Subject: Frame for our 6 inch filming quadcopters

I buy equipment for a public broadcaster. Our regional newsrooms and training centres build their own small FPV quadcopters for low, close filming, and need one common frame: an unpowered kit with a tilting camera cradle. We expect to call off 300 a year. Motors, electronics, cameras and batteries are tendered separately, so these standard fits must hold.

- Four motors, up to 35 mm across and 18 N thrust each, on M3 bolt circles of 16 to 19 mm. Propellers are 6 inch, with at least 20 mm between tips.
- Filming cameras up to 1.5 kg. Our clips grip two 4.5 mm bars, 18 mm apart and 30 mm long.
- Flight boards up to 40 x 40 mm, 18 mm high together, on a 30.5 mm M3 pattern. A 30 g video transmitter on a 20 mm M2 pattern, with SMA aerials.
- A pilot's camera 19 mm wide, with M2 side screws.
- A 400 g battery under 20 mm straps.

The filming camera must tilt from level to at least 45 degrees nose up, be set without tools, and stay put at full thrust and in a 10 g stop. As little motor vibration as possible should reach it. Ready to fly, the craft weighs up to 2.5 kg and will sometimes land on one side at 2 g.

The bare frame should weigh no more than 320 g and fit a case space of 280 x 250 x 90 mm. It works outdoors in damp air, from -5 to 40 °C. Our technicians must be able to change a broken arm or reach the boards with ordinary hand tools, without stripping the body.

We expect bids from small unmanned-aircraft workshops with the usual lathes, mills, routers, laser cutters and several kinds of printer, and with suppliers for sheet metal, castings, mouldings, extrusions, rubber, springs, coatings and standard hardware.

---

**What the frame has to carry**

Four motors at 18 N lift 72 N. At 2.5 kg all up that is 72 / (2.5 × 9.81) = 2.9 g, so a 1.5 kg camera then presses down with 43 N. In a 10 g stop it pulls forward with 147 N. A 2 g landing on one side puts about 50 N on one foot. These cases, with the case space and the 320 g, size nearly everything.

**Arms that come off one at a time**

I put the motors 201 mm apart across and 177 mm along. The 152.4 mm propellers then leave 24.9 mm between tips at the closer pair.

One plate with all four arms would have the fewest joints, but a broken arm would scrap the body. I use four separate arms, clamped between a 3 mm main plate and a 3 mm top plate by two M3 screws each, 27.7 mm apart. With its two screws out, an arm slides out sideways.

The thrust acts 87 mm beyond the outer screw. The section there is about 10.7 mm wide net of the hole and 8 mm thick, so the stress is 18 × 87 / (10.7 × 8² / 6) = 14 MPa. Strength would allow a thinner arm, but a 5 mm arm bends (8/5)³ = 4.1 times as much, and that movement ends up in the picture.

The plates are phenolic laminate, but for the nose plates and the crossbar, which are glass-epoxy. The kit keeps the trade's usual name for this sort of frame, a carbon frame, but none of its plates is carbon. Neither laminate conducts, so the plates cannot short a board or screen an aerial. Carbon-epoxy plate is much stiffer, and I come back to that at the landing gear.

**Battery above, boards below**

The boards could stand on the arm deck with the battery over them. That lifts the battery by at least 20 mm of boards and a 3 mm plate, and adds 39 N × 23 mm = 0.9 N m in a 10 g stop. I lay the battery straight on the top plate and on two rails behind it, and hang the boards under the main plate. Their bay is 47 mm long with 20 mm of height, and the transmitter's adapter sits below them on the same four M3 x 30 screws.

The hanging body is made of upright 2.5 mm plates, 20 mm apart inside. A single plate from nose to tail could not be slid onto the main plate, because the slots at its two ends face each other. So each side is a nose plate and a tail plate, pushed on from the ends. Links tie them at the bottom, and tabs in the top plate tie them at the top. The tab slot is 10.2 mm long for tabs that span 10 mm, so the screws hold the plates in normal flight and the tabs take a hard stop. Two solid printed brackets square the uprights to the main plate.

**Holding the tilt by hand**

Finger tightening gives about 0.2 N m, which is 0.2 / (0.2 × 0.003) = 330 N in an M3 screw. The camera bars are centred 20 mm ahead of the pivot, so full thrust asks for 43 × 0.020 = 0.9 N m.

Clamping at the pivot itself is the simplest layout. Two screws, each with a 6 mm shoulder and a 9 mm washer, rub on four faces at a mean radius of about 2.7 mm. At a friction of 0.2 they hold only 0.7 N m, so that fails. I move the thumb screws 40.5 mm forward, into arc slots in the cradle plates. The same screws then hold 4 × 0.2 × 330 × 0.0405 = 10.7 N m. In a 10 g stop at 50 degrees the bars stand 17 mm above the pivot, which asks for 2.6 N m, and more for a tall camera. The slot ends are the stops, and notches on the rim mark every 10 degrees.

The pivot rod turns in flanged polypropylene bushings in the nose plates. The thumb screws pull against a clamp rod that is a press fit in two more of them. The camera's load therefore reaches the frame only through plastic.

**Standing on the keel**

Four legs under the motors would each have to reach nearly 60 mm to the floor. The body reaches it already, so it only needs steadying sideways. A crossbar with two soft feet does that, 131 mm wide over the feet.

With the nose plate, this is the most heavily stressed piece. The rounded foot meets the floor 59.7 mm from the middle, 35.2 mm outside the weakest section. With 50 N there the stress is 50 × 35.2 / (9.9 × 3² / 6) = 119 MPa. Phenolic laminate bears about 120 MPa, so it would have nothing in hand. The bar is held by two screws and is quick to replace, but if it snaps, the craft can tip over with its propellers turning. It is therefore cut from 3 mm glass-epoxy, which bears about 340 MPa, 340 / 119 = 2.9 times the stress. I estimate that a phenolic bar would give about 5 mm, so that in a leaning landing the keel touches too. Glass-epoxy gives less and leaves more of the landing to the bar, so the landing test stays. Carbon-epoxy would be stiffer still, but could screen the aerials in the feet.

**Making 300 a year**

Seventeen flat pieces a frame come off a router with no tooling of their own. In return, inside slot corners need 1.1 mm cutter reliefs. Shrouds, rails, brackets and antenna mounts have shapes that no plate gives, and are printed in PETG, which stands a hot day better than PLA. The feet are moulded in TPU, since their sockets rely on 0.1 mm of squeeze. The bushings are turned. Two 0.5 mm discs, laser-cut from PET film, narrow the 20 mm nose to the pilot's 19 mm camera, and the deck and rail grips are cut from rubber sheet. The clamp rod is cut from 4.6 mm aluminium bar, because a stock 4.5 mm rod would turn in its bushings.

Standoffs, the pivot and camera rods, thumb screws, press nuts, inserts and stainless screws are bought.

**Wires, assembly and repair**

The kit has no wiring, but it leaves paths for it. Motor wires go out through a 45 x 6 mm notch above each shroud and along the arms. Receiver aerials run through the feet, and the SMA jacks sit on mounts under the rear arm screws.

The nose plates, bushings, pivot rod and clamp rod are pressed together on the bench and slide onto the main plate as one piece. The belly plate, tail plates, standoffs, links and rails follow, then the cradle, the arms and top plate, and the crossbar with its feet. The adapter goes in from the side, and the shrouds close the bay. To reach the boards, back out a crossbar screw, pull the shroud off its pegs, drop it slightly and slide it forward under the wires.

**Check against the request**

- Propeller gap: met, 24.9 mm.
- Motor, board, transmitter, pilot's camera, aerial, strap and clip fits: met. The motor slots span 16 to 19 mm, the board patterns are 30.5 and 20 mm, the nose is 20 - 2 × 0.5 = 19 mm, SMA holes are 6.5 mm, strap slots 21 mm, and the 4.5 mm bars are 18 mm apart and 30 mm long. The bay takes boards of 46 x 44 mm, 20 mm high.
- Tilt: met, 0 to 50 degrees, without tools.
- Holding at full thrust: met by calculation, 10.7 N m against 0.9.
- 10 g stop: to be tested. The clamp has margin, but I estimate 114 MPa at the relief beside the nose plate's tab, close to the 120 MPa that phenolic bears. A break there could drop the camera on someone, so both nose plates are cut from glass-epoxy as well, which bears 340 / 114 = 3.0 times that stress.
- Vibration: to be tested, at the camera bars. Polypropylene damps little, so if the picture shakes, the bushings must be softer.
- 18 N thrust: met, 14 MPa in the arm. At its inner screw the two 3 mm plates take over; counting only 10 mm of width in each, they see 18 × 115 / (2 × 10 × 3² / 6) = 69 MPa, and phenolic bears 120.
- One-sided landing: to be tested. The glass-epoxy crossbar bears 2.9 times the 119 MPa, where phenolic would leave no margin.
- Battery: met, carried by the deck and both rails. All its 11.4 N at full thrust on one rail's lip would give 11.4 × 7.5 / (59 × 1.2² / 6) = 6 MPa, where PETG bears about 45.
- Mass: met, 291 g. About 10 g of that is the price of glass-epoxy, which is denser than phenolic.
- Case: met, 249 x 225 x 81.5 mm with the cradle level and the camera off.
- Damp and temperature: to be tested. Polypropylene turns brittle near 0 °C, so the bushings need a grade proven at -5 °C before release.
- Arm change: met, two screws. A rear arm also frees its antenna mount.
- Board access: met, though the adapter's nuts need an open spanner in an 11 mm gap.
- 300 a year: met by the choice of processes: 6 frames a week are 102 routed pieces and 48 prints. One weak spot in service is that a damaged nose has to be pressed apart on the bench.

The nose plates, the crossbar and the bushings hold up release: no kit should fly until they have passed the stop, landing and cold tests.

design.py (build123d, millimetres) builds the pieces and their assembly, and ends with product, the parts list, where each made piece names the folder of its shop programs. Its other words: bodies: what moves as one, the first standing still; joins: how the copies of a body hold; joints: a tree, each at 0 in the pose drawn; after: joints that move first; holds_by: the pair that keeps a setting, or hand, or load; stops: copies that meet at the end of a range; order: each copy with the way it comes from, and how far; show: about six seconds of the product at work; comes_out: pulls right out; carries: the load of its use; yearly: how many are made in a year; spec: the ratings, loads, sizes and flows of such a product; tools: tool points with their payload. Part 1 of 2:

FILE: design.py
"""Carbon frame for a 6 inch filming quadcopter: an unpowered kit with a tilting camera cradle. The nose points to -y."""

import math

from build123d import *


# ---- Stock and holes
PLATE_T = 3
SIDE_T = 2.5
ARM_T = 8
GRIP_T = 0.5
M3, M3_PITCH, M3_CLEAR, M3_SINK = 3, 0.5, 3.2, 6  # DIN 7991 heads
M2, M2_CLEAR = 2, 2.2
M3_NUT_H, M3_THIN_NUT_H, M3_FLATS = 2.4, 1.5, 5.5
WASHER_D, WASHER_T = 7, 0.5  # ISO 7089 M3
WIDE_WASHER_D, WIDE_WASHER_T = 9, 0.8  # DIN 9021 M3
SLOT_PLAY = 0.2  # a plate in its slot; sheet is within 0.1 of its thickness
PINCH = 0.04  # a side plate is sprung so far by what screws draw against it
RELIEF_R = 1.1  # cutter relief in the corners of a slot
STRAP_SLOT = (21, 2.5)  # for 20 mm straps

# ---- Heights
BELLY_Z = 9
CROSSBAR_Z = BELLY_Z + PLATE_T
MAIN_Z = 56
ARM_Z = MAIN_Z + PLATE_T
TOP_Z = ARM_Z + ARM_T
DECK_Z = TOP_Z + PLATE_T

# ---- Arms: u runs along the arm from its inner screw, w across it
MOTOR_DIAGONAL = 268
MOTOR_X = 100.5
MOTOR_Y = math.sqrt((MOTOR_DIAGONAL / 2) ** 2 - MOTOR_X**2)
ROOT_X, ROOT_Y = 22, 5
ARM_ANGLE = math.degrees(math.atan2(MOTOR_Y - ROOT_Y, MOTOR_X - ROOT_X))
ARM_L = math.hypot(MOTOR_X - ROOT_X, MOTOR_Y - ROOT_Y)
ARM_SCREW_PITCH = 27.7
ARM_ROOT_W, ARM_HIP, ARM_NECK = 6.5, (22, 7.1), (97, 5.2)  # half widths
PAD_LOBE, PAD_WAIST = (-7.3, 12.2), (2, 8.8)  # from the motor's axis
PRONG_L, PRONG_W, PRONG_ANGLE, PRONG_NOTCH = 23.7, 6.2, 43.5, 6
MOTOR_CIRCLES = (16, 19)  # M3 bolt circles of 22xx to 28xx motors
MOTOR_RELIEF_D, MOTOR_SLOT_W = 7, 3.1
ARM_CHAMFER = 0.6

# ---- Top plate and main plate
EAR_U, EAR_W, EAR_ROOT_W, EAR_R = 34.3, 6.1, 8.5, 2
TOP_HALF_L = 10
TOP_WAIST_X, MAIN_WAIST_X = 28, 31  # corner points of the waists, before rounding
GRIP_INSET, GRIP_HOLE_D = 0.3, 6.2
GRIP_FRONT = [(12, -9, 8), (19, -13.5, 6), (25.5, -13.5, 7), (39, -1, 0)]  # its front edge
MAIN_THROAT = [(27.5, 22, 7.5), (17.3, 29.5, 14)]  # from the ear to the key
KEY_Y, KEY_X = 46.5, 14.5  # the main plate's forks, astride the side plates
HALVING_Y = 34  # here the slots of main plate and side plate butt
NOTCH_X, NOTCH_Y = 7.5, 39
STACK_PITCH = 30.5  # standard flight stack, on M3 posts
SMALL_STACK_PITCH = 20  # standard transmitter pattern, M2
STACK_SCREW_L, STACK_NUT_H = 30, 1.5
STACK_ROOM = 20  # for speed controller and flight controller on their grommets
PRESS_NUT_HOLE = 4.2
PRESS_NUT_SHANK_L, PRESS_NUT_BITE, PRESS_NUT_RIM = 1.5, 0.08, 0.65

# ---- Body
BODY_W = 20
SIDE_X = BODY_W / 2
SKIN_X = SIDE_X + SIDE_T
BAY_Y, BAY_FLOOR_Z = 23.5, 18  # the bay takes boards of 46 x 44, which drop off their posts and leave sideways
TOE_Y, TOE_Z = 11.5, 17
TONGUE_Z = TOP_Z - SLOT_PLAY / 2  # each side plate ends in a tongue under the top plate
TONGUE_LIFT, TONGUE_Y = 0.8, 19  # the tongue passes over the rim of a stack screw's head
TAB_L, TAB_Z = 5, DECK_Z - 0.3  # its tab stands in the top plate, and ties nose and tail to the arm deck
BELLY_KEY_Y, BELLY_KEY_X = 21.5, 15
KEEL_Z = 4.5
KEEL_END_Y, LINK_Y = 49.5, 17
LINK_BAR_Z, LINK_BAR_Y = 4, 11
KEEL_SLOT = (34.5, 5.2)
KEEL_WINDOW = [(35, 13, 1.5), (45.8, 13, 1.5), (41.3, 35.5, 1.5)]
BRACKET_TOP_Y, BRACKET_SIDE_Y, BRACKET_SIDE_Z = 35, 40.5, 51.5
BRACKET_Y, BRACKET_H, BRACKET_BEVEL = (29.5, 44.5), 8.5, 3.5
INSERT_WALL, INSERT_L, INSERT_HOLE_L = 0.5, 4, 6.5
STANDOFF_D, STANDOFF_CHAMFER, STANDOFF_THREAD_L = 5, 0.3, 7.5
STANDOFF_KNURL, STANDOFF_PLAIN_L = (14, 20, 0.2), 1  # teeth, rows and depth; the smooth ends
HOOK_STANDOFF = (-15, 64.5)

# ---- Cradle
PIVOT_Y, PIVOT_Z = -25.5, 72.5
CLAMP_R = 40.5
CLAMP_Y = PIVOT_Y - CLAMP_R
TILT = 50
CRADLE_W = 30
CRADLE_X = CRADLE_W / 2
CRADLE_BAND = 14.5
CRADLE_TOP_Z, CRADLE_BAR_Z = 81.5, 69.5
CRADLE_HEEL = [(-2, CRADLE_TOP_Z - PIVOT_Z, 1.5), (9.5, -2.5, 3), (6.5, -7, 3), (-5, -7, 6), (-11, CRADLE_BAR_Z - PIVOT_Z, 6)]  # about the pivot
ARC_SLOT_W = 3.2
TICK_STEP, TICK_R, TICK_DEPTH = 10, 1.1, 0.6
INDEX, INDEX_D = (-74.5, 71.5), 1.5  # the mark that the tilt scale is read against
CAMERA_ROD_Y, CAMERA_ROD_Z, CAMERA_ROD_PITCH = -36.5, 75.8, 18
ROD_D, ROD_CHAMFER = 4.5, 0.2  # stock round standoffs
ROD_BORE = ROD_D + 0.03  # as reamed; pressing the bushing in closes it onto the rod
CLAMP_ROD_D = 4.6  # drawn bar, a press fit in both its bushings
CLAMP_ROD_L = CRADLE_W - 2 * WIDE_WASHER_T
BUSH_HOLE, BUSH_PRESS, BUSH_FLANGE_D, BUSH_SLEEVE_L = 7.5, 0.06, 12, 3.5
BUSH_NOSE, BUSH_LEAD, BUSH_END_PLAY = 0.8, 0.3, 0.05
BUSH_FLANGE_T = CRADLE_X - SKIN_X - BUSH_END_PLAY
BUSH_SEAT_D, BUSH_SEAT_T = WIDE_WASHER_D + 0.3, CLAMP_ROD_L / 2 - SKIN_X + PINCH  # the clamp washer lies captive in the flange
KNOB_D, KNOB_L, KNOB_CUP_D, KNOB_CUP_L = 11.5, 5.5, 9, 2.5
KNOB_NECK_D, KNOB_NECK_L, KNOB_SHANK_L, KNOB_TIP = 6, 4, 9, 0.4
KNOB_KNURL = (26, 6, 0.35)  # teeth, rows and depth

# ---- Nose plate: corners are (y, z, radius)
NOSE_EDGE = [(-55.8, 0, 6), (-69.8, 42.2, 18), (-88, 42.7, 1), (-93.6, 49, 12), (-93.6, 63.3, 11), (-79, 70.8, 20), (-64.3, 83.8, 7),
             (-54, 64.5, 5), (-35, 64.5, 3), (-31.5, 79.3, 6), (-22, 79.3, 6), (-11.5, TONGUE_Z, 1.5)]
NOSE_WINDOW = [(-61, 47.5, 1.5), (-53.2, 19.5, 1.3), (-47.5, 47.5, 1.5)]
NOSE_SLOT = [(-69, 55.3, 1.5), (-50.3, 53.5, 2), (-50.3, 58.7, 2), (-69, 58.7, 1.5)]
FPV_Y, FPV_Z, FPV_W = -82.3, 55.8, 19  # 19 mm micro camera on M2 side screws
FPV_SLOT_R, FPV_SLOT_ANGLES = 5.5, (225, 265)
SHIM_D, SHIM_T = 16, (BODY_W - FPV_W) / 2
FPV_SPARE_D, FPV_SPARE_R, FPV_SPARE_ANGLE = 2, 5, 150  # these holes and the arc slot serve 20 mm cameras, which take no shims

# ---- Tail plate and battery rails
TAIL_EDGE = [(55, 0, 6), (68.6, 54, 4), (89.5, 54, 4), (97, 63.7, 1.2), (92.3, 63.7, 1), (91.3, 61.3, 1.2), (87.3, 61.3, 1.2), (87.3, 65, 1.2),
             (92, 66, 1), (89.5, DECK_Z, 2), (21.5, DECK_Z, 4), (18.5, 64.5, 2), (11.5, TONGUE_Z, 3)]
TAIL_WINDOW = [(45.3, 36.3, 2), (51, 14.5, 1.3), (57, 36.3, 2)]
TIE_HOLE_D, TIE_PITCH_Y, TIE_PITCH_Z, TIE_Y, TIE_Z = 3, 7, 6, 43, 58
TIE_ROWS = [(1, 7), (1, 4), (0, 4), (0, 3)]  # each row's first column, and the one past its last
RAIL_Y, RAIL_Z, RAIL_PITCH = 53.5, 65.7, 29
RAIL_SLOT_Z = 63.5
RAIL_X, RAIL_WEB_T, RAIL_LIP_T, RAIL_FOOT_Z = 22, 2, 1.2, 60
RAIL_L, RAIL_WEB_L, RAIL_HEAD_ROOM = 59, 66, 6
RAIL_GRIP_X, RAIL_GRIP_L = 10.7, 57

# ---- Landing gear
LEG_SCREW_X = 23.5
BELLY_EAR = [(33.5, 0, 5), (16.5, 9.5, 14)]
BELLY_WINDOW = (12, 9, 12.5)  # width, length, place
BELLY_TONGUE_Y = 27  # the link screws draw the side plates tight on a tongue at each end
CROSSBAR_X, CROSSBAR_W = 58, 6.2
CROSSBAR_FLARE = [(28, 4.7, 10), (20, 9.5, 6)]  # it widens round its press nuts, under the shrouds
FOOT_X, FOOT_END_X, FOOT_H, FOOT_EAVE_Z = 48, 65.5, 20.3, 16
FOOT_W, FOOT_END_W, FOOT_RIDGE_W, FOOT_R, FOOT_SOLE_X = 9, 5.2, 3.4, 5.7, 57
FOOT_SOLE_W, FOOT_LEDGE_Z, FOOT_DRAFT, FOOT_EDGE_R = 6, 11.3, 1, 2
FOOT_SQUEEZE, FOOT_LEAD = 0.1, 0.4  # the socket goes on by hand
FOOT_BEAD_X, FOOT_BEAD_R, FOOT_BEAD_H = 53.5, 1.5, 0.4  # two beads in the foot sit in notches of the crossbar
FOOT_TIE_X, FOOT_TIE_Z, FOOT_TIE = (53, 59), 9.7, (2.8, 2)
AERIAL_D, AERIAL_Z = 2, 17.5

# ---- Shroud
SHROUD_WALL = 1.2
SHROUD_Z0, SHROUD_Z1 = CROSSBAR_Z + PLATE_T + M3_NUT_H, MAIN_Z - 0.5
SHROUD_FLANGE = [(28.3, SHROUD_Z0, 4), (38, 47.5, 9), (34.3, 52.5, 2), (34.3, SHROUD_Z1, 0)]  # (y, z, radius)
SHROUD_FLANGE_T = (2.6, 5.5)  # at its edge and at the bulge
SHROUD_NOTCH_X, SHROUD_NOTCH_Y, SHROUD_NOTCH_Z = 23.3, 22.5, 50  # the boards pass, and the motor wires leave
SHROUD_X, SHROUD_CROWN_R, SHROUD_EDGE_R = 31.7, 160, 0.8  # the face, and its curve in plan
SHROUD_BROW_Z, SHROUD_BROW_R, SHROUD_BROW_SLOPE = 46.8, 50, 0.7  # the brow is a cone, so that it arches over the face
SHROUD_END = [(15, 26, 0), (18.5, 24, 2), (24, 23.7, 2.2), (25.3, 19.6, 2.5), (SHROUD_X + 2, 17.4, 0)]  # the stepped end wall in plan
SHROUD_CHIN = {0: [(32.2, 29.3), (26, 23.3), (9, 19.3)], 27: [(31.2, 39.5), (24.5, 25.5), (9, 20.5)]}  # the underside's arc (x, z) at two values of y
SHROUD_KEEL = [(16, 25, 0), (20, 12.5, 25), (25.5, 3.8, 3), (28.2, 2.4, 2.2)]  # in plan, from the flange to the boss
SHROUD_BOSS_D, SHROUD_BOSS_Z = 7.4, 26
SHROUD_POST, SHROUD_POST_Z = [(22, SHROUD_NOTCH_Y, 0.6), (22, 24.6, 0.8), (16, 26.6, 0)], 42  # in plan; its foot on the flange
SHROUD_PEG, SHROUD_PEG_D, SHROUD_PEG_L = (30, 43), 3, 2  # two pegs locate it in the side plates

# ---- Antenna mount and transmitter adapter
SMA_D, SMA_FLATS, SMA_PANEL_T = 6.5, 8.2, 3  # SMA bulkhead jack: 1/4-36 thread 11 long, 5/16 inch hexagon
MOUNT_L, MOUNT_H, MOUNT_ROOT_D, MOUNT_RING_D = 14.2, 7, 10, 11.5
MOUNT_FLUTES, MOUNT_FLUTE_D = 8, 1.4
MOUNT_POCKET_D, MOUNT_POCKET_L = 5.7, 2.6  # for the arm's press nut
MOUNT_LIP_T, MOUNT_LIP_H = 4, 2.6  # a lip behind the main plate's ear keeps the mount from turning
ADAPTER_W, ADAPTER_T, ADAPTER_WINDOW = 37, 1.5, 14
ADAPTER_Z = MAIN_Z - STACK_NUT_H - STACK_ROOM - M3_THIN_NUT_H - ADAPTER_T

QUADRANTS = [(1, 1), (-1, 1), (-1, -1), (1, -1)]
RAIL_SCREWS = [(RAIL_Y + k * RAIL_PITCH, RAIL_Z) for k in (-1, 0, 1)]
CAMERA_RODS = [(CAMERA_ROD_Y - k * CAMERA_ROD_PITCH, CAMERA_ROD_Z) for k in (0, 1)]


def polar(r, angle, x=0, y=0):
    return x + r * math.cos(math.radians(angle)), y + r * math.sin(math.radians(angle))


def on_arm(u, w):
    """x and y of a point of the rear +x arm."""
    return polar(w, ARM_ANGLE + 90, *polar(u, ARM_ANGLE, ROOT_X, ROOT_Y))


def four(x, y):
    return [(sx * x, sy * y) for sx, sy in QUADRANTS]


def outline(corners):
    """A face through corners (x, y, radius), each rounded by its radius."""
    with BuildSketch(mode=Mode.PRIVATE) as face:
        with BuildLine():
            FilletPolyline([c[:2] for c in corners], radius=[c[2] for c in corners], close=True)
        make_face()
    return face.sketch


def about_x(corners):
    """The corners and their mirror image in the x axis."""
    return corners + [(x, -y, r) for x, y, r in reversed(corners) if y]


def about_y(corners):
    return corners + [(-x, y, r) for x, y, r in reversed(corners) if x]


def ear(waist_x):
    """The corners from a plate's waist round the end of one ear."""
    return [(waist_x, 0, 14), (*on_arm(EAR_U, -EAR_W), EAR_R), (*on_arm(EAR_U, EAR_W), EAR_R)]


OUTER_SCREW = on_arm(ARM_SCREW_PITCH, 0)
ARM_SCREWS = four(ROOT_X, ROOT_Y) + four(*OUTER_SCREW)
MOUNT_SCREWS = four(*OUTER_SCREW)[:2]
SHORT_ARM_SCREWS = [place for place in ARM_SCREWS if place not in MOUNT_SCREWS]
STACK_SCREWS = four(STACK_PITCH / 2, STACK_PITCH / 2)
EAR_BACK = Axis(MAIN_THROAT[0][:2], Vector(on_arm(EAR_U, EAR_W)) - Vector(MAIN_THROAT[0][:2]))  # the ear's rear edge
MOUNT_ANGLE = math.degrees(math.atan2(EAR_BACK.direction.Y, EAR_BACK.direction.X)) - 90
MOUNT_LIP_X = (Vector(OUTER_SCREW) - EAR_BACK.position).cross(EAR_BACK.direction).length
SIDE_SLOT_X = (SIDE_X - SLOT_PLAY / 2, SKIN_X + SLOT_PLAY / 2)


def make_arm():
    flank = math.tan(math.radians(ARM_ANGLE))
    tip_u = -ROOT_Y / math.sin(math.radians(ARM_ANGLE)) + 0.05  # the root's flank stands just clear of its neighbour's
    prong = polar(PRONG_L, PRONG_ANGLE, ARM_L)
    half = [(tip_u, 0, 2), (tip_u + ARM_ROOT_W / flank, ARM_ROOT_W, 2), (*ARM_HIP, 40), (*ARM_NECK, 14),
            (ARM_L + PAD_LOBE[0], PAD_LOBE[1], 5), (ARM_L + PAD_WAIST[0], PAD_WAIST[1], 11),
            (*polar(PRONG_W / 2, PRONG_ANGLE + 90, *prong), 1.4), (*polar(PRONG_W / 2, PRONG_ANGLE - 90, *prong), 1.4), (ARM_L + PRONG_NOTCH, 0, 12)]
    with BuildPart() as arm:
        extrude(outline(about_x(half)), ARM_T)
        chamfer(arm.edges().filter_by(Plane.XY), ARM_CHAMFER)
        with BuildSketch():
            with Locations((0, 0), (ARM_SCREW_PITCH, 0)):
                Circle(M3_CLEAR / 2)
            with Locations((ARM_L, 0)):
                Circle(MOTOR_RELIEF_D / 2)
                with PolarLocations(sum(MOTOR_CIRCLES) / 4, 4, 45):
                    SlotCenterToCenter((MOTOR_CIRCLES[1] - MOTOR_CIRCLES[0]) / 2, MOTOR_SLOT_W)
        extrude(amount=ARM_T, mode=Mode.SUBTRACT)
    return arm.part


def top_quarter():
    """The corners of the top plate's rear +x quarter."""
    (x0, y0), (x1, y1) = on_arm(0, EAR_ROOT_W), on_arm(EAR_U, EAR_W)
    return ear(TOP_WAIST_X) + [(x0 + (TOP_HALF_L - y0) * (x1 - x0) / (y1 - y0), TOP_HALF_L, 12)]


def both_ways(quarter):
    """The whole outline of a quarter that begins on the x axis."""
    rear = about_y(quarter)
    return rear + [(x, -y, r) for x, y, r in reversed(rear) if y]


def make_top_plate():
    slot_l = 2 * TAB_L + SLOT_PLAY
    with BuildPart() as plate:
        extrude(outline(both_ways(top_quarter())), PLATE_T)
        with Locations([(x, y, PLATE_T) for x, y in ARM_SCREWS]):
            CounterSinkHole(M3_CLEAR / 2, M3_SINK / 2, counter_sink_angle=90)
        with BuildSketch():
            with Locations([(sx * (SIDE_X + SIDE_T / 2), 0) for sx in (1, -1)]):
                Rectangle(SIDE_T + SLOT_PLAY, slot_l)  # for the side plates' tabs, under the deck grip
            with Locations([place for x in SIDE_SLOT_X for place in four(x, slot_l / 2 - RELIEF_R)]):
                Circle(RELIEF_R)
        extrude(amount=PLATE_T, mode=Mode.SUBTRACT)
    return plate.part


def make_deck_grip():
    """Covers the top plate but for its front ears."""
    with BuildPart() as grip:
        with BuildSketch():
            add(outline(both_ways(top_quarter())))
            offset(amount=-GRIP_INSET)
            add(outline(about_y(GRIP_FRONT + [(MOTOR_X, MOTOR_Y, 0)])), mode=Mode.INTERSECT)
            with Locations(ARM_SCREWS[:6]):
                Circle(GRIP_HOLE_D / 2, mode=Mode.SUBTRACT)
        extrude(amount=GRIP_T)
    return grip.part


def make_main_plate():
    inner, outer = SIDE_SLOT_X
    fork = [(KEY_X, KEY_Y, 1), (outer, KEY_Y, 0.6), (outer, HALVING_Y, 0), (inner, HALVING_Y, 0), (inner, KEY_Y, 0.6), (NOTCH_X + 0.7, KEY_Y, 0.6), (NOTCH_X, NOTCH_Y, 1.5)]
    with BuildPart() as plate:
        extrude(outline(both_ways(ear(MAIN_WAIST_X) + MAIN_THROAT + fork)), PLATE_T)
        with Locations([place for x in SIDE_SLOT_X for place in four(x, HALVING_Y + RELIEF_R)]):
            Hole(RELIEF_R)
        with Locations(ARM_SCREWS + STACK_SCREWS):
            Hole(PRESS_NUT_HOLE / 2)
        with Locations((0, BRACKET_TOP_Y), (0, -BRACKET_TOP_Y)):
            Hole(M2_CLEAR / 2)
    return plate.part


def side_plate(way, edge):
    """What nose plate (way -1) and tail plate (way 1) share: the tongue, the bay's edge, two keying slots and the keel. x is the frame's y, y its z.
    The upper edge of each slot bears on its plate."""
    tip, sole = SLOT_PLAY / 4, ARM_Z + TONGUE_LIFT
    tongue = [(TAB_L, TONGUE_Z, 0), (TAB_L, TAB_Z, 0.6), (tip, TAB_Z, 0.6), (tip, sole, 1), (TONGUE_Y, sole, 2), (TONGUE_Y + 2, ARM_Z, 2)]
    bay = [(HALVING_Y, ARM_Z, 0), (HALVING_Y, MAIN_Z - SLOT_PLAY, 0), (BAY_Y, MAIN_Z - SLOT_PLAY, 1), (BAY_Y, BAY_FLOOR_Z, 4),
           (TOE_Y, TOE_Z, 2), (TOE_Y, CROSSBAR_Z, 1), (BELLY_KEY_Y, CROSSBAR_Z, 0), (BELLY_KEY_Y, BELLY_Z - SLOT_PLAY, 0),
           (TOE_Y, BELLY_Z - SLOT_PLAY, 1), (TOE_Y, LINK_BAR_Z + 1, 2), (LINK_Y - 2, 0, KEEL_Z)]
    with BuildSketch(mode=Mode.PRIVATE) as side:
        add(outline(edge + [(way * y, z, r) for y, z, r in tongue + bay]))
        for y, z in ((HALVING_Y, MAIN_Z), (BELLY_KEY_Y, BELLY_Z)):
            with Locations((way * (y - RELIEF_R), z - SLOT_PLAY), (way * (y - RELIEF_R), z + PLATE_T)):
                Circle(RELIEF_R, mode=Mode.SUBTRACT)
        with Locations((way * (TAB_L + RELIEF_R), TONGUE_Z)):
            Circle(RELIEF_R, mode=Mode.SUBTRACT)
        add(outline([(way * y, z, r) for y, z, r in KEEL_WINDOW]), mode=Mode.SUBTRACT)
        with Locations((way * KEEL_SLOT[0], KEEL_SLOT[1])):
            SlotOverall(*STRAP_SLOT, mode=Mode.SUBTRACT)
        with Locations((way * KEEL_END_Y, KEEL_Z), (way * LINK_Y, KEEL_Z), (way * SHROUD_PEG[0], SHROUD_PEG[1])):
            Circle(M3_CLEAR / 2, mode=Mode.SUBTRACT)
        with Locations((way * BRACKET_SIDE_Y, BRACKET_SIDE_Z)):
            Circle(M2_CLEAR / 2, mode=Mode.SUBTRACT)
    return side.sketch


def make_nose_plate():
    with BuildPart() as plate:
        extrude(side_plate(-1, NOSE_EDGE), SIDE_T)
        with BuildSketch():
            add(outline(NOSE_WINDOW))
            add(outline(NOSE_SLOT))
            SlotArc(Edge.make_circle(FPV_SLOT_R, Plane((FPV_Y, FPV_Z, 0)), *FPV_SLOT_ANGLES), M2_CLEAR)
        extrude(amount=SIDE_T, mode=Mode.SUBTRACT)
        with Locations((PIVOT_Y, PIVOT_Z), (CLAMP_Y, PIVOT_Z)):
            Hole(BUSH_HOLE / 2)
        with Locations(HOOK_STANDOFF):
            Hole(M3_CLEAR / 2)
        with Locations(INDEX):
            Hole(INDEX_D / 2)
        with Locations((FPV_Y, FPV_Z)):
            Hole(M2_CLEAR / 2)
            with PolarLocations(FPV_SPARE_R, 2, FPV_SPARE_ANGLE):
                Hole(FPV_SPARE_D / 2)
    return plate.part


def make_tail_plate():
    with BuildPart() as plate:
        extrude(side_plate(1, TAIL_EDGE), SIDE_T)
        with BuildSketch():
            add(outline(TAIL_WINDOW))
            with Locations([(RAIL_Y + k * RAIL_PITCH / 2, RAIL_SLOT_Z) for k in (-1, 1)]):
                SlotOverall(*STRAP_SLOT)
        extrude(amount=SIDE_T, mode=Mode.SUBTRACT)
        with Locations(RAIL_SCREWS):
            Hole(M3_CLEAR / 2)
        with Locations([(TIE_Y + k * TIE_PITCH_Y, TIE_Z - row * TIE_PITCH_Z) for row, columns in enumerate(TIE_ROWS) for k in range(*columns)]):
            Hole(TIE_HOLE_D / 2)
    return plate.part


def make_link():
    """Ties nose to tail; its top edge holds the belly plate up against the top of its slots."""
    end, top = LINK_Y + KEEL_Z, BELLY_Z
    with BuildPart() as link:
        extrude(outline(about_y([(LINK_BAR_Y, LINK_BAR_Z, 3), (LINK_Y - 2, 0, KEEL_Z), (end, 0, KEEL_Z - 0.2), (end, top, KEEL_Z - 0.2)])), SIDE_T)
        with Locations((LINK_Y, KEEL_Z), (-LINK_Y, KEEL_Z)):
            Hole(M3_CLEAR / 2)
    return link.part


def make_cradle_plate():
    """About the pivot; x is the frame's y."""
    outer, inner = CLAMP_R + CRADLE_BAND / 2, CLAMP_R - CRADLE_BAND / 2
    top, bar = CRADLE_TOP_Z - PIVOT_Z, CRADLE_BAR_Z - PIVOT_Z
    with BuildPart() as plate:
        with BuildSketch() as face:
            add(outline([(-outer, 0, 0), (-outer, top, 7), *CRADLE_HEEL, (-CLAMP_R, bar, 0), (-CLAMP_R, 0, 0)]))
            with BuildLine():
                rim = CenterArc((0, 0), outer, 180, TILT)
                ThreePointArc(rim @ 1, polar(CRADLE_BAND / 2, 270 + TILT, *polar(CLAMP_R, 180 + TILT)), polar(inner, 180 + TILT))
                CenterArc((0, 0), inner, 180, TILT)
                Line((-inner, 0), (-outer, 0))
            make_face()
            fillet(face.vertices().sort_by_distance((-inner, bar, 0))[0], 2)
            SlotArc(Edge.make_circle(CLAMP_R, Plane.XY, 180, 180 + TILT), ARC_SLOT_W, mode=Mode.SUBTRACT)
            with Locations([polar(outer + TICK_R - TICK_DEPTH, 180 + a) for a in range(0, TILT + 1, TICK_STEP)]):
                Circle(TICK_R, mode=Mode.SUBTRACT)  # the tilt scale
        extrude(amount=PLATE_T)
        with Locations((0, 0), *[(y - PIVOT_Y, z - PIVOT_Z) for y, z in CAMERA_RODS]):
            Hole(M3_CLEAR / 2)
    return plate.part


def make_belly_plate():
    tongue_x = SIDE_X + PINCH
    quarter = BELLY_EAR + [(BELLY_KEY_X, BELLY_KEY_Y, 1), (tongue_x, BELLY_KEY_Y, 0), (tongue_x, BELLY_TONGUE_Y, 1)]
    with BuildPart() as plate:
        extrude(outline(both_ways(quarter)), PLATE_T)
        with BuildSketch():
            with Locations((0, BELLY_WINDOW[2]), (0, -BELLY_WINDOW[2])):
                RectangleRounded(*BELLY_WINDOW[:2], 2.5)  # cooling air
            with Locations(four(tongue_x, BELLY_KEY_Y + RELIEF_R)):
                Circle(RELIEF_R)
        extrude(amount=PLATE_T, mode=Mode.SUBTRACT)
        with Locations((LEG_SCREW_X, 0), (-LEG_SCREW_X, 0)):
            Hole(M3_CLEAR / 2)
    return plate.part


def make_crossbar():
    with BuildPart() as bar:
        extrude(outline(both_ways([(CROSSBAR_X, CROSSBAR_W / 2, 1.2), (FOOT_X - 2, CROSSBAR_W / 2, 10), *CROSSBAR_FLARE])), PLATE_T)
        with Locations(four(FOOT_BEAD_X, CROSSBAR_W / 2 + FOOT_BEAD_R - FOOT_BEAD_H)):
            Hole(FOOT_BEAD_R)
        with Locations((LEG_SCREW_X, 0), (-LEG_SCREW_X, 0)):
            Hole(PRESS_NUT_HOLE / 2)
    return bar.part


def make_adapter():
    """Carries the video transmitter under the stack."""
    with BuildPart() as plate:
        with BuildSketch():
            RectangleRounded(ADAPTER_W, ADAPTER_W, (ADAPTER_W - STACK_PITCH) / 2)
            RectangleRounded(ADAPTER_WINDOW, ADAPTER_WINDOW, 3, mode=Mode.SUBTRACT)
        extrude(amount=ADAPTER_T)
        with Locations(STACK_SCREWS):
            Hole(M3_CLEAR / 2)
        with Locations(four(SMALL_STACK_PITCH / 2, SMALL_STACK_PITCH / 2)):
            Hole(M2_CLEAR / 2)
    return plate.part


def shroud_bulge(wall):
    """The faceted bulge of the +x shroud, or with a wall the room inside it."""
    back, face_x, brow_z = SKIN_X - 2 * wall, SHROUD_X - wall, SHROUD_BROW_Z - wall / 2
    end = [(x - 0.75 * wall, y - wall, r + way * wall) for (x, y, r), way in zip(SHROUD_END[2:], (-1, 1, 0))] if wall else SHROUD_END
    rise = SHROUD_NOTCH_Z - wall - brow_z
    brow = [(0, SHROUD_Z0, 0), (face_x + 10, SHROUD_Z0, 0), (face_x + 10, brow_z - 10 * SHROUD_BROW_SLOPE, 0), (face_x - rise / SHROUD_BROW_SLOPE, brow_z + rise, 0), (0, brow_z + rise, 0)]
    with BuildPart(mode=Mode.PRIVATE) as bulge:
        with BuildSketch():
            add(outline(about_x([(back, end[0][1], 0)] + end)))
            with Locations(Location((SHROUD_X - SHROUD_CROWN_R, 0), 180)):
                Circle(SHROUD_CROWN_R - wall, mode=Mode.INTERSECT)
        extrude(amount=MAIN_Z)
        crown = Axis((SHROUD_X - SHROUD_BROW_R, 0, 0), (0, 0, 1))
        revolve((Plane.XZ * outline(brow)).rotate(crown, -60), crown, 120, mode=Mode.INTERSECT)
        for way in (1, -1):
            for y, arc in SHROUD_CHIN.items():
                with BuildSketch(Plane.XZ.offset(way * y)):
                    with BuildLine():
                        chin = ThreePointArc([(x - 0.9 * wall, z + wall) for x, z in arc])
                        Polyline(chin @ 1, (0, 0), (2 * SHROUD_X, 0), (2 * SHROUD_X, (chin @ 0).Y), chin @ 0)
                    make_face()
            loft(ruled=True, mode=Mode.SUBTRACT)
        if not wall:
            arch = bulge.edges().filter_by(lambda e: e.bounding_box().min.X > SHROUD_X - 2 and SHROUD_BROW_Z - 4 < (e @ 0.5).Z)
            fillet(arch, 3 * SHROUD_EDGE_R)
            fillet(bulge.edges().filter_by(Axis.Z).filter_by(lambda e: e.center().X > SHROUD_X - 2), SHROUD_EDGE_R)
    return bulge.part


def shroud_keel(wall):
    """The keel under the bulge, or with a wall the room inside it, which is open below."""
    plan = [(x - 1.5 * wall, y - wall / 2, r) for x, y, r in SHROUD_KEEL]
    with BuildPart(mode=Mode.PRIVATE) as keel:
        extrude(Plane.XY.offset(SHROUD_Z0) * outline(about_x([(SKIN_X, plan[0][1], 0)] + plan)), SHROUD_BOSS_Z - SHROUD_Z0 + wall, dir=(0, 0, 1))
        if wall:
            Box(2 * SHROUD_X, 2 * (SHROUD_NOTCH_Y - 2), 2 * MAIN_Z, mode=Mode.INTERSECT)
    return keel.part


def make_shroud():
    """Two pegs locate it, and the end of the crossbar's screw pins it; the crossbar stays on its own nuts without it."""
    edge_x, root_x = (SKIN_X + t for t in SHROUD_FLANGE_T)
    edge_y, post_x = SHROUD_FLANGE[1][0], SHROUD_POST[-1][0]
    with BuildPart() as shroud:
        extrude(Plane.YZ.offset(SKIN_X) * outline(about_y(SHROUD_FLANGE)), root_x - SKIN_X, dir=(1, 0, 0))
        extrude(outline(about_x([(SKIN_X, edge_y, 0), (edge_x, edge_y, 0), (root_x, SHROUD_NOTCH_Y - 5, 0)])), MAIN_Z, mode=Mode.INTERSECT)
        add(shroud_bulge(0))
        add(shroud_keel(0))
        with BuildPart():
            for way in (1, -1):
                plan = [(SKIN_X, SHROUD_NOTCH_Y, 0), *SHROUD_POST, (SKIN_X, SHROUD_POST[-1][1], 0)]
                extrude(outline([(x, way * y, r) for x, y, r in plan]), SHROUD_Z1, dir=(0, 0, 1))
            slope = [(post_x, SHROUD_POST_Z, 0), (post_x + 10, SHROUD_POST_Z + 9, 0), (post_x + 10, MAIN_Z, 0), (post_x, MAIN_Z, 0)]
            extrude(Plane.XZ * outline(slope), edge_y, both=True, mode=Mode.INTERSECT)
        add(shroud_bulge(SHROUD_WALL), mode=Mode.SUBTRACT)
        add(shroud_keel(SHROUD_WALL), mode=Mode.SUBTRACT)
        with BuildSketch(Plane.XY.offset(SHROUD_POST_Z)):
            RectangleRounded(2 * SHROUD_NOTCH_X, 2 * SHROUD_NOTCH_Y, 2)
        extrude(amount=MAIN_Z, mode=Mode.SUBTRACT)
        with Locations((LEG_SCREW_X, 0, SHROUD_Z0)):
            Cylinder(SHROUD_BOSS_D / 2, SHROUD_BOSS_Z - SHROUD_Z0, align=(Align.CENTER, Align.CENTER, Align.MIN))
        with Locations(under(LEG_SCREW_X, 0, SHROUD_Z0)):
            CounterSinkHole(M3 / 2, M3 / 2 + 0.5, SHROUD_BOSS_Z - SHROUD_Z0 - 1.5, 90)  # prints a little tight, and grips the screw's end
        with Locations([across(-1, -SKIN_X, way * SHROUD_PEG[0], SHROUD_PEG[1]) for way in (1, -1)]):
            Cylinder(SHROUD_PEG_D / 2, SHROUD_PEG_L, align=(Align.CENTER, Align.CENTER, Align.MIN))
        chamfer(shroud.edges().group_by(Axis.X)[0], 0.5)
    return shroud.part


def foot_body():
    """The +x foot before its holes; it parts at y = 0."""
    side = [(FOOT_X, 10.8, 1), (FOOT_SOLE_X, 0, FOOT_R), (FOOT_END_X, 0, FOOT_R), (FOOT_END_X, FOOT_H, 2.5), (FOOT_X + 4, FOOT_H, 1), (FOOT_X, FOOT_EAVE_Z, 1)]
    plan = about_x([(FOOT_X - 1, FOOT_W / 2, 0), (CROSSBAR_X, FOOT_W / 2, 10), (FOOT_END_X - 0.1, FOOT_END_W / 2, FOOT_EDGE_R)])
    gable = about_y([(FOOT_SOLE_W / 2, -0.3, FOOT_EDGE_R + 0.5), (FOOT_W / 2 - 0.7, FOOT_LEDGE_Z - 0.7, 0), (FOOT_W / 2 + 0.1, FOOT_LEDGE_Z, 0), (FOOT_W / 2 + 0.1, FOOT_EAVE_Z - 0.5, 0), (FOOT_RIDGE_W / 2, FOOT_H + 0.1, 0)])
    with BuildPart(mode=Mode.PRIVATE) as foot:
        extrude(Plane.XZ * outline(side), FOOT_W / 2, taper=FOOT_DRAFT)  # draft
        mirror(about=Plane.XZ)
        extrude(Plane.XY.offset(-1) * outline(plan), FOOT_H + 2, mode=Mode.INTERSECT)
        extrude(Plane.YZ * outline(gable), FOOT_END_X + 1, dir=(1, 0, 0), mode=Mode.INTERSECT)
    return foot.part


def foot_cores(start):
    """The socket that grips the crossbar, and the channel for an aerial, from x = start."""
    with BuildPart(mode=Mode.PRIVATE) as cores:
        with BuildSketch(Plane.YZ.offset(start)):
            with Locations((0, CROSSBAR_Z + PLATE_T / 2)):
                Rectangle(CROSSBAR_W - FOOT_SQUEEZE, PLATE_T - FOOT_SQUEEZE)
        extrude(amount=CROSSBAR_X - start)
        with Locations(four(FOOT_BEAD_X, (CROSSBAR_W - FOOT_SQUEEZE) / 2 + FOOT_BEAD_R - FOOT_BEAD_H)[::3]):
            Hole(FOOT_BEAD_R, FOOT_H)
        with BuildSketch(Plane.YZ.offset(start)):
            with Locations((0, CROSSBAR_Z + PLATE_T / 2)):
                Rectangle(CROSSBAR_W - FOOT_SQUEEZE + 2 * FOOT_LEAD, PLATE_T - FOOT_SQUEEZE + 2 * FOOT_LEAD)
        mouth = extrude(amount=FOOT_X - start)
        extrude(mouth.faces().sort_by(Axis.X)[-1], FOOT_LEAD, taper=45)
        with BuildSketch(Plane.YZ.offset(start)):
            with Locations((0, AERIAL_Z)):
                Circle(AERIAL_D / 2)
        extrude(amount=FOOT_END_X + 1 - start)
    return cores.part


def make_foot():
    with BuildPart() as foot:
        add(foot_body())
        add(foot_cores(FOOT_X - 1), mode=Mode.SUBTRACT)
        with BuildSketch(Plane.XZ):
            with Locations([(x, FOOT_TIE_Z) for x in FOOT_TIE_X]):
                Rectangle(*FOOT_TIE)  # for cable ties round the aerial
        extrude(amount=FOOT_W, both=True, taper=-FOOT_DRAFT, mode=Mode.SUBTRACT)
    return foot.part


def make_battery_rail():
    """The +x rail, about its middle screw; it is the same from both ends."""
    web_x = SKIN_X + RAIL_WEB_T
    with BuildPart() as rail:
        section = [(SKIN_X, RAIL_FOOT_Z, 0), (web_x, RAIL_FOOT_Z, 0), (web_x, DECK_Z - RAIL_LIP_T - 2, 0), (web_x + 4, DECK_Z - RAIL_LIP_T, 3),
                   (RAIL_X, DECK_Z - RAIL_LIP_T, 0), (RAIL_X, DECK_Z, 0), (SKIN_X, DECK_Z, 0)]
        extrude(Plane.XZ * outline(section), RAIL_WEB_L / 2, both=True)
        plan = about_x([(SKIN_X, RAIL_WEB_L / 2, 0), (web_x, RAIL_WEB_L / 2, 0), (web_x + 2, RAIL_L / 2 + 0.7, 4), (RAIL_X, RAIL_L / 2, 0)])
        extrude(outline(plan), DECK_Z, mode=Mode.INTERSECT)
        with BuildSketch(Plane.YZ.offset(SKIN_X)):
            with Locations([(y - RAIL_Y, z) for y, z in RAIL_SCREWS]):
                Circle(M3_CLEAR / 2)
            with Locations([(k * RAIL_PITCH / 2, RAIL_SLOT_Z) for k in (-1, 1)]):
                SlotOverall(*STRAP_SLOT)
        extrude(amount=RAIL_X - SKIN_X, mode=Mode.SUBTRACT)
        with BuildSketch(Plane.YZ.offset(web_x)):
            with Locations([(y - RAIL_Y, z) for y, z in RAIL_SCREWS]):
                Circle(RAIL_HEAD_ROOM / 2)  # for the screw heads
        extrude(amount=RAIL_X - web_x, mode=Mode.SUBTRACT)
    return rail.part


def make_rail_grip():
    with BuildPart() as grip:
        with BuildSketch():
            RectangleRounded(RAIL_X - RAIL_GRIP_X, RAIL_GRIP_L, 0.8)
        extrude(amount=GRIP_T)
    return grip.part


def make_bracket():
    """The rear bracket: it ties both side plates to the main plate."""
    with BuildPart() as bracket:
        section = [(BRACKET_Y[0], MAIN_Z, 0), (BRACKET_Y[0], MAIN_Z - BRACKET_H, 3), (BRACKET_Y[1], MAIN_Z - BRACKET_H, 3), (BRACKET_Y[1], MAIN_Z, 0)]
        extrude(Plane.YZ * outline(section), SIDE_X, both=True)
        chamfer(bracket.edges().filter_by(Axis.X).group_by(Axis.Z)[-1].sort_by(Axis.Y)[-1], BRACKET_BEVEL)  # keeps the main plate's notch open
        with Locations((0, BRACKET_TOP_Y, MAIN_Z)):
            Hole(M2 / 2 + INSERT_WALL, INSERT_HOLE_L)
        with Locations([across(sx, SIDE_X, BRACKET_SIDE_Y, BRACKET_SIDE_Z) for sx in (1, -1)]):
            Hole(M2 / 2 + INSERT_WALL, INSERT_HOLE_L)
    return bracket.part


def make_antenna_mount():
    heel = MOUNT_LIP_X + MOUNT_LIP_T
    with BuildPart() as mount:
        with BuildSketch():
            add(outline(about_x([(-heel, MOUNT_ROOT_D / 2, 1.5), (0, MOUNT_ROOT_D / 2, 0), (MOUNT_L, MOUNT_RING_D / 2, 0)])))
            with Locations((MOUNT_L, 0)):
                Circle(MOUNT_RING_D / 2)
                Circle(SMA_D / 2, mode=Mode.SUBTRACT)
                with PolarLocations(SMA_D / 2 - 0.2, MOUNT_FLUTES):
                    Circle(MOUNT_FLUTE_D / 2, mode=Mode.SUBTRACT)
            Circle(M3_CLEAR / 2, mode=Mode.SUBTRACT)
        extrude(amount=MOUNT_H)
        lip = outline(about_x([(-heel, MOUNT_ROOT_D / 2, 1.5), (-MOUNT_LIP_X, MOUNT_ROOT_D / 2, 0)]))
        extrude(Plane.XY.offset(MOUNT_H) * lip, MOUNT_LIP_H, dir=(0, 0, 1))
        chamfer(mount.edges().group_by(Axis.Z)[-1].sort_by(Axis.X)[-1], 0.4)
        with BuildSketch():
            with Locations((MOUNT_L, 0)):
                RegularPolygon(SMA_FLATS / 2, 6, major_radius=False)  # holds the jack against turning
        extrude(amount=MOUNT_H - SMA_PANEL_T, mode=Mode.SUBTRACT)
        with Locations((0, 0, MOUNT_H)):
            Hole(MOUNT_POCKET_D / 2, MOUNT_POCKET_L)
    return mount.part


def make_camera_shim():
    """Self-adhesive; in use the camera's screw clamps it."""
    with BuildPart() as shim:
        with BuildSketch():
            Circle(SHIM_D / 2)
            Circle(M2_CLEAR / 2, mode=Mode.SUBTRACT)
        extrude(amount=SHIM_T)
    return shim.part


def turned(profile):
    """The half section (radius, z) of a turned piece."""
    return Plane.XZ * outline([(r, z, 0) for r, z in profile])


def make_bushing():
    """The flange stands on z = 0."""
    bore, sleeve, flange, seat = ROD_BORE / 2, (BUSH_HOLE + BUSH_PRESS) / 2, BUSH_FLANGE_D / 2, BUSH_SEAT_D / 2
    with BuildPart() as bushing:
        revolve(turned([(bore, -BUSH_SLEEVE_L), (sleeve - BUSH_NOSE, -BUSH_SLEEVE_L), (sleeve, BUSH_NOSE - BUSH_SLEEVE_L), (sleeve, 0), (flange, 0),
                        (flange, BUSH_FLANGE_T), (seat, BUSH_FLANGE_T), (seat, BUSH_SEAT_T), (bore, BUSH_SEAT_T)]), Axis.Z)
        chamfer(bushing.edges().filter_by(GeomType.CIRCLE).group_by(SortBy.RADIUS)[0], BUSH_LEAD)
    return bushing.part


def spacer(d, length, edge):
    """A round spacer, drilled through and tapped M3 at both ends."""
    with BuildPart(mode=Mode.PRIVATE) as part:
        Cylinder(d / 2, length)
        chamfer(part.edges().filter_by(GeomType.CIRCLE), edge)
        Hole((M3 - M3_PITCH) / 2)
        with Locations(Plane.XY.offset(length / 2), Plane.YX.offset(length / 2)):
            Hole(M3 / 2, STANDOFF_THREAD_L)
    return part.part


def make_clamp_rod():
    """Fast in the frame's front bushings; the thumb screws draw the cradle plates and two washers against its ends."""
    with BuildPart() as rod:
        add(spacer(CLAMP_ROD_D, CLAMP_ROD_L, ROD_CHAMFER))
    return rod.part


# ---- Standard parts; a screw's origin is the middle of the face that bears, or of the top of a countersunk head, and its shank points to -z
def knurl(d, z, length, teeth, rows, depth):
    """The sections of a diamond knurl that rises from z."""
    sections = []
    for row in range(rows + 1):
        with BuildSketch(Plane.XY.offset(z + length * row / rows), mode=Mode.PRIVATE) as section:
            Polygon([polar(d / 2 - depth * ((k + row) % 2), 180 * k / teeth) for k in range(2 * teeth)], align=None)
        sections.append(section.sketch)
    return sections


def make_standoff():
    """Knurled round standoff M3 x 20."""
    length = BODY_W - 2 * STANDOFF_PLAIN_L
    with BuildPart() as standoff:
        loft(knurl(STANDOFF_D, -length / 2, length, *STANDOFF_KNURL), ruled=True)
        Hole(M3 / 2 + 0.2)
        add(spacer(STANDOFF_D - 2.5 * STANDOFF_KNURL[2], BODY_W, STANDOFF_CHAMFER))
    return standoff.part


def make_cradle_rod():
    """Smooth round standoff M3 x 30."""
    with BuildPart() as rod:
        add(spacer(ROD_D, CRADLE_W, ROD_CHAMFER))
    return rod.part


def make_washer(d, thickness):
    with BuildPart() as washer:
        Cylinder(d / 2, thickness, align=(Align.CENTER, Align.CENTER, Align.MIN))
        Hole(M3_CLEAR / 2)
    return washer.part


def screw_with(head, d, length, key, socket):
    top = max(z for _, z in head)
    with BuildPart(mode=Mode.PRIVATE) as screw:
        revolve(turned([(0, -length), (0.38 * d, -length), (d / 2, 0.12 * d - length), *head, (0, top)]), Axis.Z)
        with BuildSketch(Plane.XY.offset(top)):
            RegularPolygon(key / 2, 6, major_radius=False)
        extrude(amount=-socket, mode=Mode.SUBTRACT)
    return screw.part


def make_button_screw(length, d=M3, head_d=5.7, head_h=1.65, key=2):
    """ISO 7380 M3."""
    crown, rim = (0.65 * key, head_h), (head_d / 2, 0.25)
    with BuildPart() as screw:
        with BuildSketch(Plane.XZ):
            with BuildLine():
                Polyline(crown, (0, head_h), (0, -length), (0.38 * d, -length), (d / 2, 0.12 * d - length), (d / 2, 0), (head_d / 2, 0), rim)
                RadiusArc(crown, rim, 0.56 * head_d)
            make_face()
        revolve(axis=Axis.Z)
        with BuildSketch(Plane.XY.offset(head_h)):
            RegularPolygon(key / 2, 6, major_radius=False)
        extrude(amount=-0.65 * head_h, mode=Mode.SUBTRACT)
    return screw.part


def make_countersunk_screw(length):
    """DIN 7991 M3; its length includes the head."""
    return screw_with([(M3 / 2, (M3 - M3_SINK) / 2), (M3_SINK / 2, 0)], M3, length, 2, 1.2)


def make_cap_screw(length):
    """ISO 4762 M2."""
    return screw_with([(1, 0), (1.9, 0), (1.9, 1.8), (1.7, 2)], M2, length, 1.5, 1.1)


def make_thumb_screw():
    """Anodised M3 shoulder thumb screw with a diamond knurl; the shoulder bears at z = 0."""
    neck, top = KNOB_NECK_D / 2, KNOB_NECK_L + KNOB_L
    with BuildPart() as screw:
        loft(knurl(KNOB_D, KNOB_NECK_L, KNOB_L, *KNOB_KNURL), ruled=True)
        revolve(turned([(0, -KNOB_SHANK_L), (M3 / 2 - KNOB_TIP, -KNOB_SHANK_L), (M3 / 2, KNOB_TIP - KNOB_SHANK_L), (M3 / 2, 0), (neck, 0),
                        (neck, KNOB_NECK_L), (0, KNOB_NECK_L)]), Axis.Z)
        with Locations((0, 0, top)):
            Hole(KNOB_CUP_D / 2, KNOB_CUP_L)
    return screw.part


def make_nut(d, flats, height):
    """A hexagon with chamfered corners, tapped through."""
    with BuildPart() as nut:
        with BuildSketch():
            RegularPolygon(flats / 2, 6, major_radius=False)
        extrude(amount=height)
        edge, corner = flats / 2, flats * 0.6
        revolve(turned([(d / 2, 0), (edge, 0), (corner, 0.06 * flats), (corner, height - 0.06 * flats), (edge, height), (d / 2, height)]), Axis.Z, mode=Mode.INTERSECT)
    return nut.part


def make_press_nut(height):
    """Broaching nut M3 for laminates: the body stands on z = 0, the knurled shank bites below."""
    body, shank = PRESS_NUT_HOLE / 2 + PRESS_NUT_RIM, (PRESS_NUT_HOLE + PRESS_NUT_BITE) / 2
    with BuildPart() as nut:
        revolve(turned([(M3 / 2, -PRESS_NUT_SHANK_L), (shank - 0.3, -PRESS_NUT_SHANK_L), (shank, 0.3 - PRESS_NUT_SHANK_L), (shank, 0), (body, 0),
                        (body, height - 0.2), (body - 0.2, height), (M3 / 2, height)]), Axis.Z)
    return nut.part


def make_insert(d):
    """Brass heat-set insert."""
    with BuildPart() as insert:
        Cylinder(d / 2 + INSERT_WALL, INSERT_L, align=(Align.CENTER, Align.CENTER, Align.MAX))
        Hole(d / 2)
    return insert.part


# ---- Places
SIDES = (1, -1)


def across(sx, x, y, z):
    """On the sx side, with the piece's z pointing outward."""
    return Location((sx * x, y, z), (0, 90 * sx, 0))


def upright(sx, x, thickness, y=0, z=0):
    """An upright plate whose inner face is x from the middle."""
    return Location(Plane.YZ.offset(x if sx > 0 else -x - thickness)) * Location((y, z, 0))


def under(x, y, z):
    return Location((x, y, z), (180, 0, 0))


def turn(sx, y=0):
    """The +x piece as it is, or turned round for the other side."""
    return Location((0, y, 0), (0, 0, 0 if sx > 0 else 180))


def heading(sx, sy, angle):
    x, y = polar(1, angle)
    return 0, 0, math.degrees(math.atan2(sy * y, sx * x))

END_STANDOFFS = [HOOK_STANDOFF, (-KEEL_END_Y, KEEL_Z), (KEEL_END_Y, KEEL_Z)]
LINK_STANDOFFS = [(-LINK_Y, KEEL_Z), (LINK_Y, KEEL_Z)]
CRADLE_RODS = [(PIVOT_Y, PIVOT_Z), *CAMERA_RODS]

if __name__ == "__main__":
    arm, nose, tail, link, cradle = make_arm(), make_nose_plate(), make_tail_plate(), make_link(), make_cradle_plate()
    shroud, foot, rail, rail_grip = make_shroud(), make_foot(), make_battery_rail(), make_rail_grip()
    bracket, mount, shim, bushing = make_bracket(), make_antenna_mount(), make_camera_shim(), make_bushing()
    standoff, rod, thumb_screw = make_standoff(), make_cradle_rod(), make_thumb_screw()
    button_8, button_10, button_14, stack_screw = (make_button_screw(length) for length in (8, 10, 14, STACK_SCREW_L))
    sunk_16, sunk_25, cap_8, insert = make_countersunk_screw(16), make_countersunk_screw(25), make_cap_screw(8), make_insert(M2)
    nut, thin_nut = make_nut(M3, M3_FLATS, M3_NUT_H), make_nut(M3, M3_FLATS, M3_THIN_NUT_H)
    washer, wide_washer = make_washer(WASHER_D, WASHER_T), make_washer(WIDE_WASHER_D, WIDE_WASHER_T)
    press_nut, stack_nut = make_press_nut(M3_NUT_H), make_press_nut(STACK_NUT_H)
    assembly = Compound(children=[
        Location((0, 0, MAIN_Z)) * make_main_plate(),  # Main plate-1
        Location((0, 0, TOP_Z)) * make_top_plate(),  # Top plate-1
        *[Location((sx * ROOT_X, sy * ROOT_Y, ARM_Z), heading(sx, sy, ARM_ANGLE)) * arm for sx, sy in QUADRANTS],  # Arm
        *[upright(sx, SIDE_X, SIDE_T) * nose for sx in SIDES],  # Nose plate
        *[upright(sx, SIDE_X, SIDE_T) * tail for sx in SIDES],  # Tail plate
        *[upright(sx, SKIN_X, SIDE_T) * link for sx in SIDES],  # Link
        *[upright(sx, CRADLE_X, PLATE_T, PIVOT_Y, PIVOT_Z) * cradle for sx in SIDES],  # Cradle plate
        Location((0, 0, BELLY_Z)) * make_belly_plate(),  # Belly plate-1
        Location((0, 0, CROSSBAR_Z)) * make_crossbar(),  # Crossbar-1
        Location((0, 0, ADAPTER_Z)) * make_adapter(),  # Transmitter adapter-1
        *[turn(sx) * shroud for sx in SIDES],  # Shroud
        *[turn(sx) * foot for sx in SIDES],  # Foot
        *[turn(sx, RAIL_Y) * rail for sx in SIDES],  # Battery rail
        *[turn(sy) * bracket for sy in SIDES],  # Joining bracket
        *[Location((sx * OUTER_SCREW[0], OUTER_SCREW[1], MAIN_Z - MOUNT_H), heading(sx, 1, MOUNT_ANGLE)) * mount for sx in SIDES],  # Antenna mount
        *[across(sx, FPV_W / 2, FPV_Y, FPV_Z) * shim for sx in SIDES],  # Camera shim
        *[across(sx, SKIN_X, y, PIVOT_Z) * bushing for sx in SIDES for y in (PIVOT_Y, CLAMP_Y)],  # Slider bushing
        *[across(1, 0, y, z) * standoff for y, z in END_STANDOFFS + LINK_STANDOFFS + RAIL_SCREWS],  # Standoff
        *[across(1, 0, y, z) * rod for y, z in CRADLE_RODS],  # Cradle rod
        across(1, 0, CLAMP_Y, PIVOT_Z) * make_clamp_rod(),  # Clamp rod-1
        *[across(sx, CLAMP_ROD_L / 2, CLAMP_Y, PIVOT_Z) * wide_washer for sx in SIDES],  # Clamp washer
        *[across(sx, CRADLE_X + PLATE_T, CLAMP_Y, PIVOT_Z) * thumb_screw for sx in SIDES],  # Thumb screw
        Location((0, 0, DECK_Z)) * make_deck_grip(),  # Deck grip-1
        *[Location((sx * (RAIL_X + RAIL_GRIP_X) / 2, RAIL_Y, DECK_Z)) * rail_grip for sx in SIDES],  # Rail grip
        *[Location((x, y, DECK_Z)) * sunk_16 for x, y in SHORT_ARM_SCREWS],  # Arm screw
        *[Location((x, y, DECK_Z)) * sunk_25 for x, y in MOUNT_SCREWS],  # Long arm screw
        *[under(x, y, MAIN_Z - MOUNT_H) * washer for x, y in MOUNT_SCREWS],  # Mount washer
        *[under(x, y, MAIN_Z - MOUNT_H - WASHER_T) * nut for x, y in MOUNT_SCREWS],  # Mount nut
        *[under(x, y, MAIN_Z) * press_nut for x, y in ARM_SCREWS],  # Press nut
        *[Location((sx * LEG_SCREW_X, 0, CROSSBAR_Z + PLATE_T)) * press_nut for sx in SIDES],  # Press nut
        *[across(sx, SKIN_X, y, z) * button_8 for sx in SIDES for y, z in END_STANDOFFS],  # Body screw
        *[across(sx, SKIN_X + SIDE_T, y, z) * button_10 for sx in SIDES for y, z in LINK_STANDOFFS],  # Link screw
        *[across(sx, SKIN_X + RAIL_WEB_T, y, z) * button_10 for sx in SIDES for y, z in RAIL_SCREWS],  # Rail screw
        *[across(sx, CRADLE_X + PLATE_T, y, z) * button_8 for sx in SIDES for y, z in CRADLE_RODS],  # Cradle screw
        *[under(sx * LEG_SCREW_X, 0, BELLY_Z) * button_14 for sx in SIDES],  # Crossbar screw
        *[Location((0, sy * BRACKET_TOP_Y, ARM_Z)) * cap_8 for sy in SIDES],  # Bracket screw
        *[across(sx, SKIN_X, sy * BRACKET_SIDE_Y, BRACKET_SIDE_Z) * cap_8 for sy in SIDES for sx in SIDES],  # Bracket screw
        *[Location((0, sy * BRACKET_TOP_Y, MAIN_Z)) * insert for sy in SIDES],  # Insert
        *[across(sx, SIDE_X, sy * BRACKET_SIDE_Y, BRACKET_SIDE_Z) * insert for sy in SIDES for sx in SIDES],  # Insert
        *[Location((x, y, ARM_Z)) * stack_screw for x, y in STACK_SCREWS],  # Stack screw
        *[under(x, y, MAIN_Z) * stack_nut for x, y in STACK_SCREWS],  # Stack press nut
        *[Location((x, y, ADAPTER_Z + ADAPTER_T)) * thin_nut for x, y in STACK_SCREWS],  # Adapter nut
        *[under(x, y, ADAPTER_Z) * thin_nut for x, y in STACK_SCREWS],  # Adapter nut
    ])

CARBON = {"material": "phenolic laminate", "finish": "#2e2c2f plastic"}
GLASS = {"material": "glass-epoxy laminate", "finish": "#2e2c2f plastic"}  # for the most heavily stressed plates
PRINTED = {"material": "PETG", "finish": "#28282a plastic"}
ANODISED = {"material": "aluminium 7075-T6", "finish": "black anodised"}
RUBBER = {"material": "rubber", "finish": "#3c3a3d rubber"}
STAINLESS = {"material": "stainless steel 304", "finish": "stainless steel"}


def copies(name, *numbers):
    return [f"{name}-{n}" for n in numbers]


def thread(z0, z1, male=False):
    return [{"male": male, "d": M3, "pitch": M3_PITCH, "from": [0, 0, z0], "to": [0, 0, z1]}]


def both_ends(length):
    return thread(length / 2, length / 2 - STANDOFF_THREAD_L) + thread(-length / 2, STANDOFF_THREAD_L - length / 2)


def put(names, way, travel):
    return {"put": names, "from": way, "travel": travel}


UP, DOWN, FRONT, REAR = [0, 0, 1], [0, 0, -1], [0, -1, 0], [0, 1, 0]
OUT = {1: [1, 0, 0], 2: [-1, 0, 0]}
UNSCREWED = 360 * (KNOB_SHANK_L - PLATE_T + 1) / M3_PITCH
SHROUD_DROP = M3_NUT_H - 0.1
FREE = {"clamp left": 360, "clamp right": 360}

# The kit is sold without motors, boards or wiring: it has no drives and no cables.
product = {
    "name": "Carbon cinema quadcopter frame, 6 inch",
    "yearly": 300,
    "pieces": {
        "Main plate": {"folder": "main_plate", **CARBON},
        "Top plate": {"folder": "top_plate", **CARBON},
        "Arm": {"folder": "arm", **CARBON},
        "Nose plate": {"folder": "nose_plate", **GLASS},
        "Tail plate": {"folder": "tail_plate", **CARBON},
        "Link": {"folder": "link", **CARBON},
        "Cradle plate": {"folder": "cradle_plate", **CARBON},
        "Belly plate": {"folder": "belly_plate", **CARBON},
        "Crossbar": {"folder": "crossbar", **GLASS},
        "Transmitter adapter": {"folder": "adapter", **CARBON},
        "Shroud": {"folder": "shroud", **PRINTED},
        "Foot": {"folder": "foot", "material": "TPU", "finish": "#28282a plastic"},
        "Battery rail": {"folder": "battery_rail", **PRINTED},
        "Joining bracket": {"folder": "bracket", **PRINTED},
        "Antenna mount": {"folder": "antenna_mount", **PRINTED},
        "Camera shim": {"folder": "camera_shim", "material": "PET", "finish": "#28282a plastic"},
        "Slider bushing": {"folder": "bushing", "material": "PP", "finish": "black plastic"},
        "Clamp rod": {"folder": "clamp_rod", **ANODISED, "threads": both_ends(CLAMP_ROD_L)},
        "Deck grip": {"folder": "deck_grip", **RUBBER},
        "Rail grip": {"folder": "rail_grip", **RUBBER},
        "Standoff": {"bought": "knurled round standoff M3x20, 5 across", **ANODISED, "grams": 0.7, "threads": both_ends(BODY_W)},
        "Cradle rod": {"bought": "smooth round standoff M3x30, 4.5 across", **ANODISED, "grams": 0.85, "threads": both_ends(CRADLE_W)},
        "Clamp washer": {"bought": "wide washer M3 (DIN 9021)", **STAINLESS, "grams": 0.35},
        "Thumb screw": {"bought": "knurled shoulder thumb screw M3x9", **ANODISED, "grams": 1.6, "threads": thread(0, -KNOB_SHANK_L, male=True)},
        "Arm screw": {"bought": "countersunk socket screw M3x16 (DIN 7991)", **STAINLESS, "grams": 0.95, "threads": thread(-2, -16, male=True)},
        "Long arm screw": {"bought": "countersunk socket screw M3x25 (DIN 7991), fully threaded", **STAINLESS, "grams": 1.4, "threads": thread(-2, -25, male=True)},
        "Mount washer": {"bought": "ISO7089 M3", **STAINLESS},
        "Mount nut": {"bought": "ISO4032 M3", **STAINLESS},
        "Press nut": {"bought": "knurled press nut M3 for laminate", **STAINLESS, "grams": 0.4, "threads": thread(M3_NUT_H, -PRESS_NUT_SHANK_L)},
        "Body screw": {"bought": "ISO7380 M3x8", **STAINLESS},
        "Link screw": {"bought": "ISO7380 M3x10", **STAINLESS},
        "Rail screw": {"bought": "ISO7380 M3x10", **STAINLESS},
        "Cradle screw": {"bought": "ISO7380 M3x8", **STAINLESS},
        "Crossbar screw": {"bought": "ISO7380 M3x14", **STAINLESS},
        "Bracket screw": {"bought": "ISO4762 M2x8", **STAINLESS},
        "Insert": {"bought": "INSERT M2x4"},
        "Stack screw": {"bought": "ISO7380 M3x30", **STAINLESS},
        "Stack press nut": {"bought": "low knurled press nut M3 for laminate", **STAINLESS, "grams": 0.3, "threads": thread(STACK_NUT_H, -PRESS_NUT_SHANK_L)},
        "Adapter nut": {"bought": "ISO4035 M3", **STAINLESS},  # each pair is jammed against the adapter
    },
    "bodies": {
        "frame": ["Main plate-1"],
        "cradle": copies("Cradle plate", 1, 2) + copies("Cradle rod", 1, 2, 3) + copies("Cradle screw", *range(1, 7)),
        "left thumb screw": ["Thumb screw-1"],
        "right thumb screw": ["Thumb screw-2"],
    },
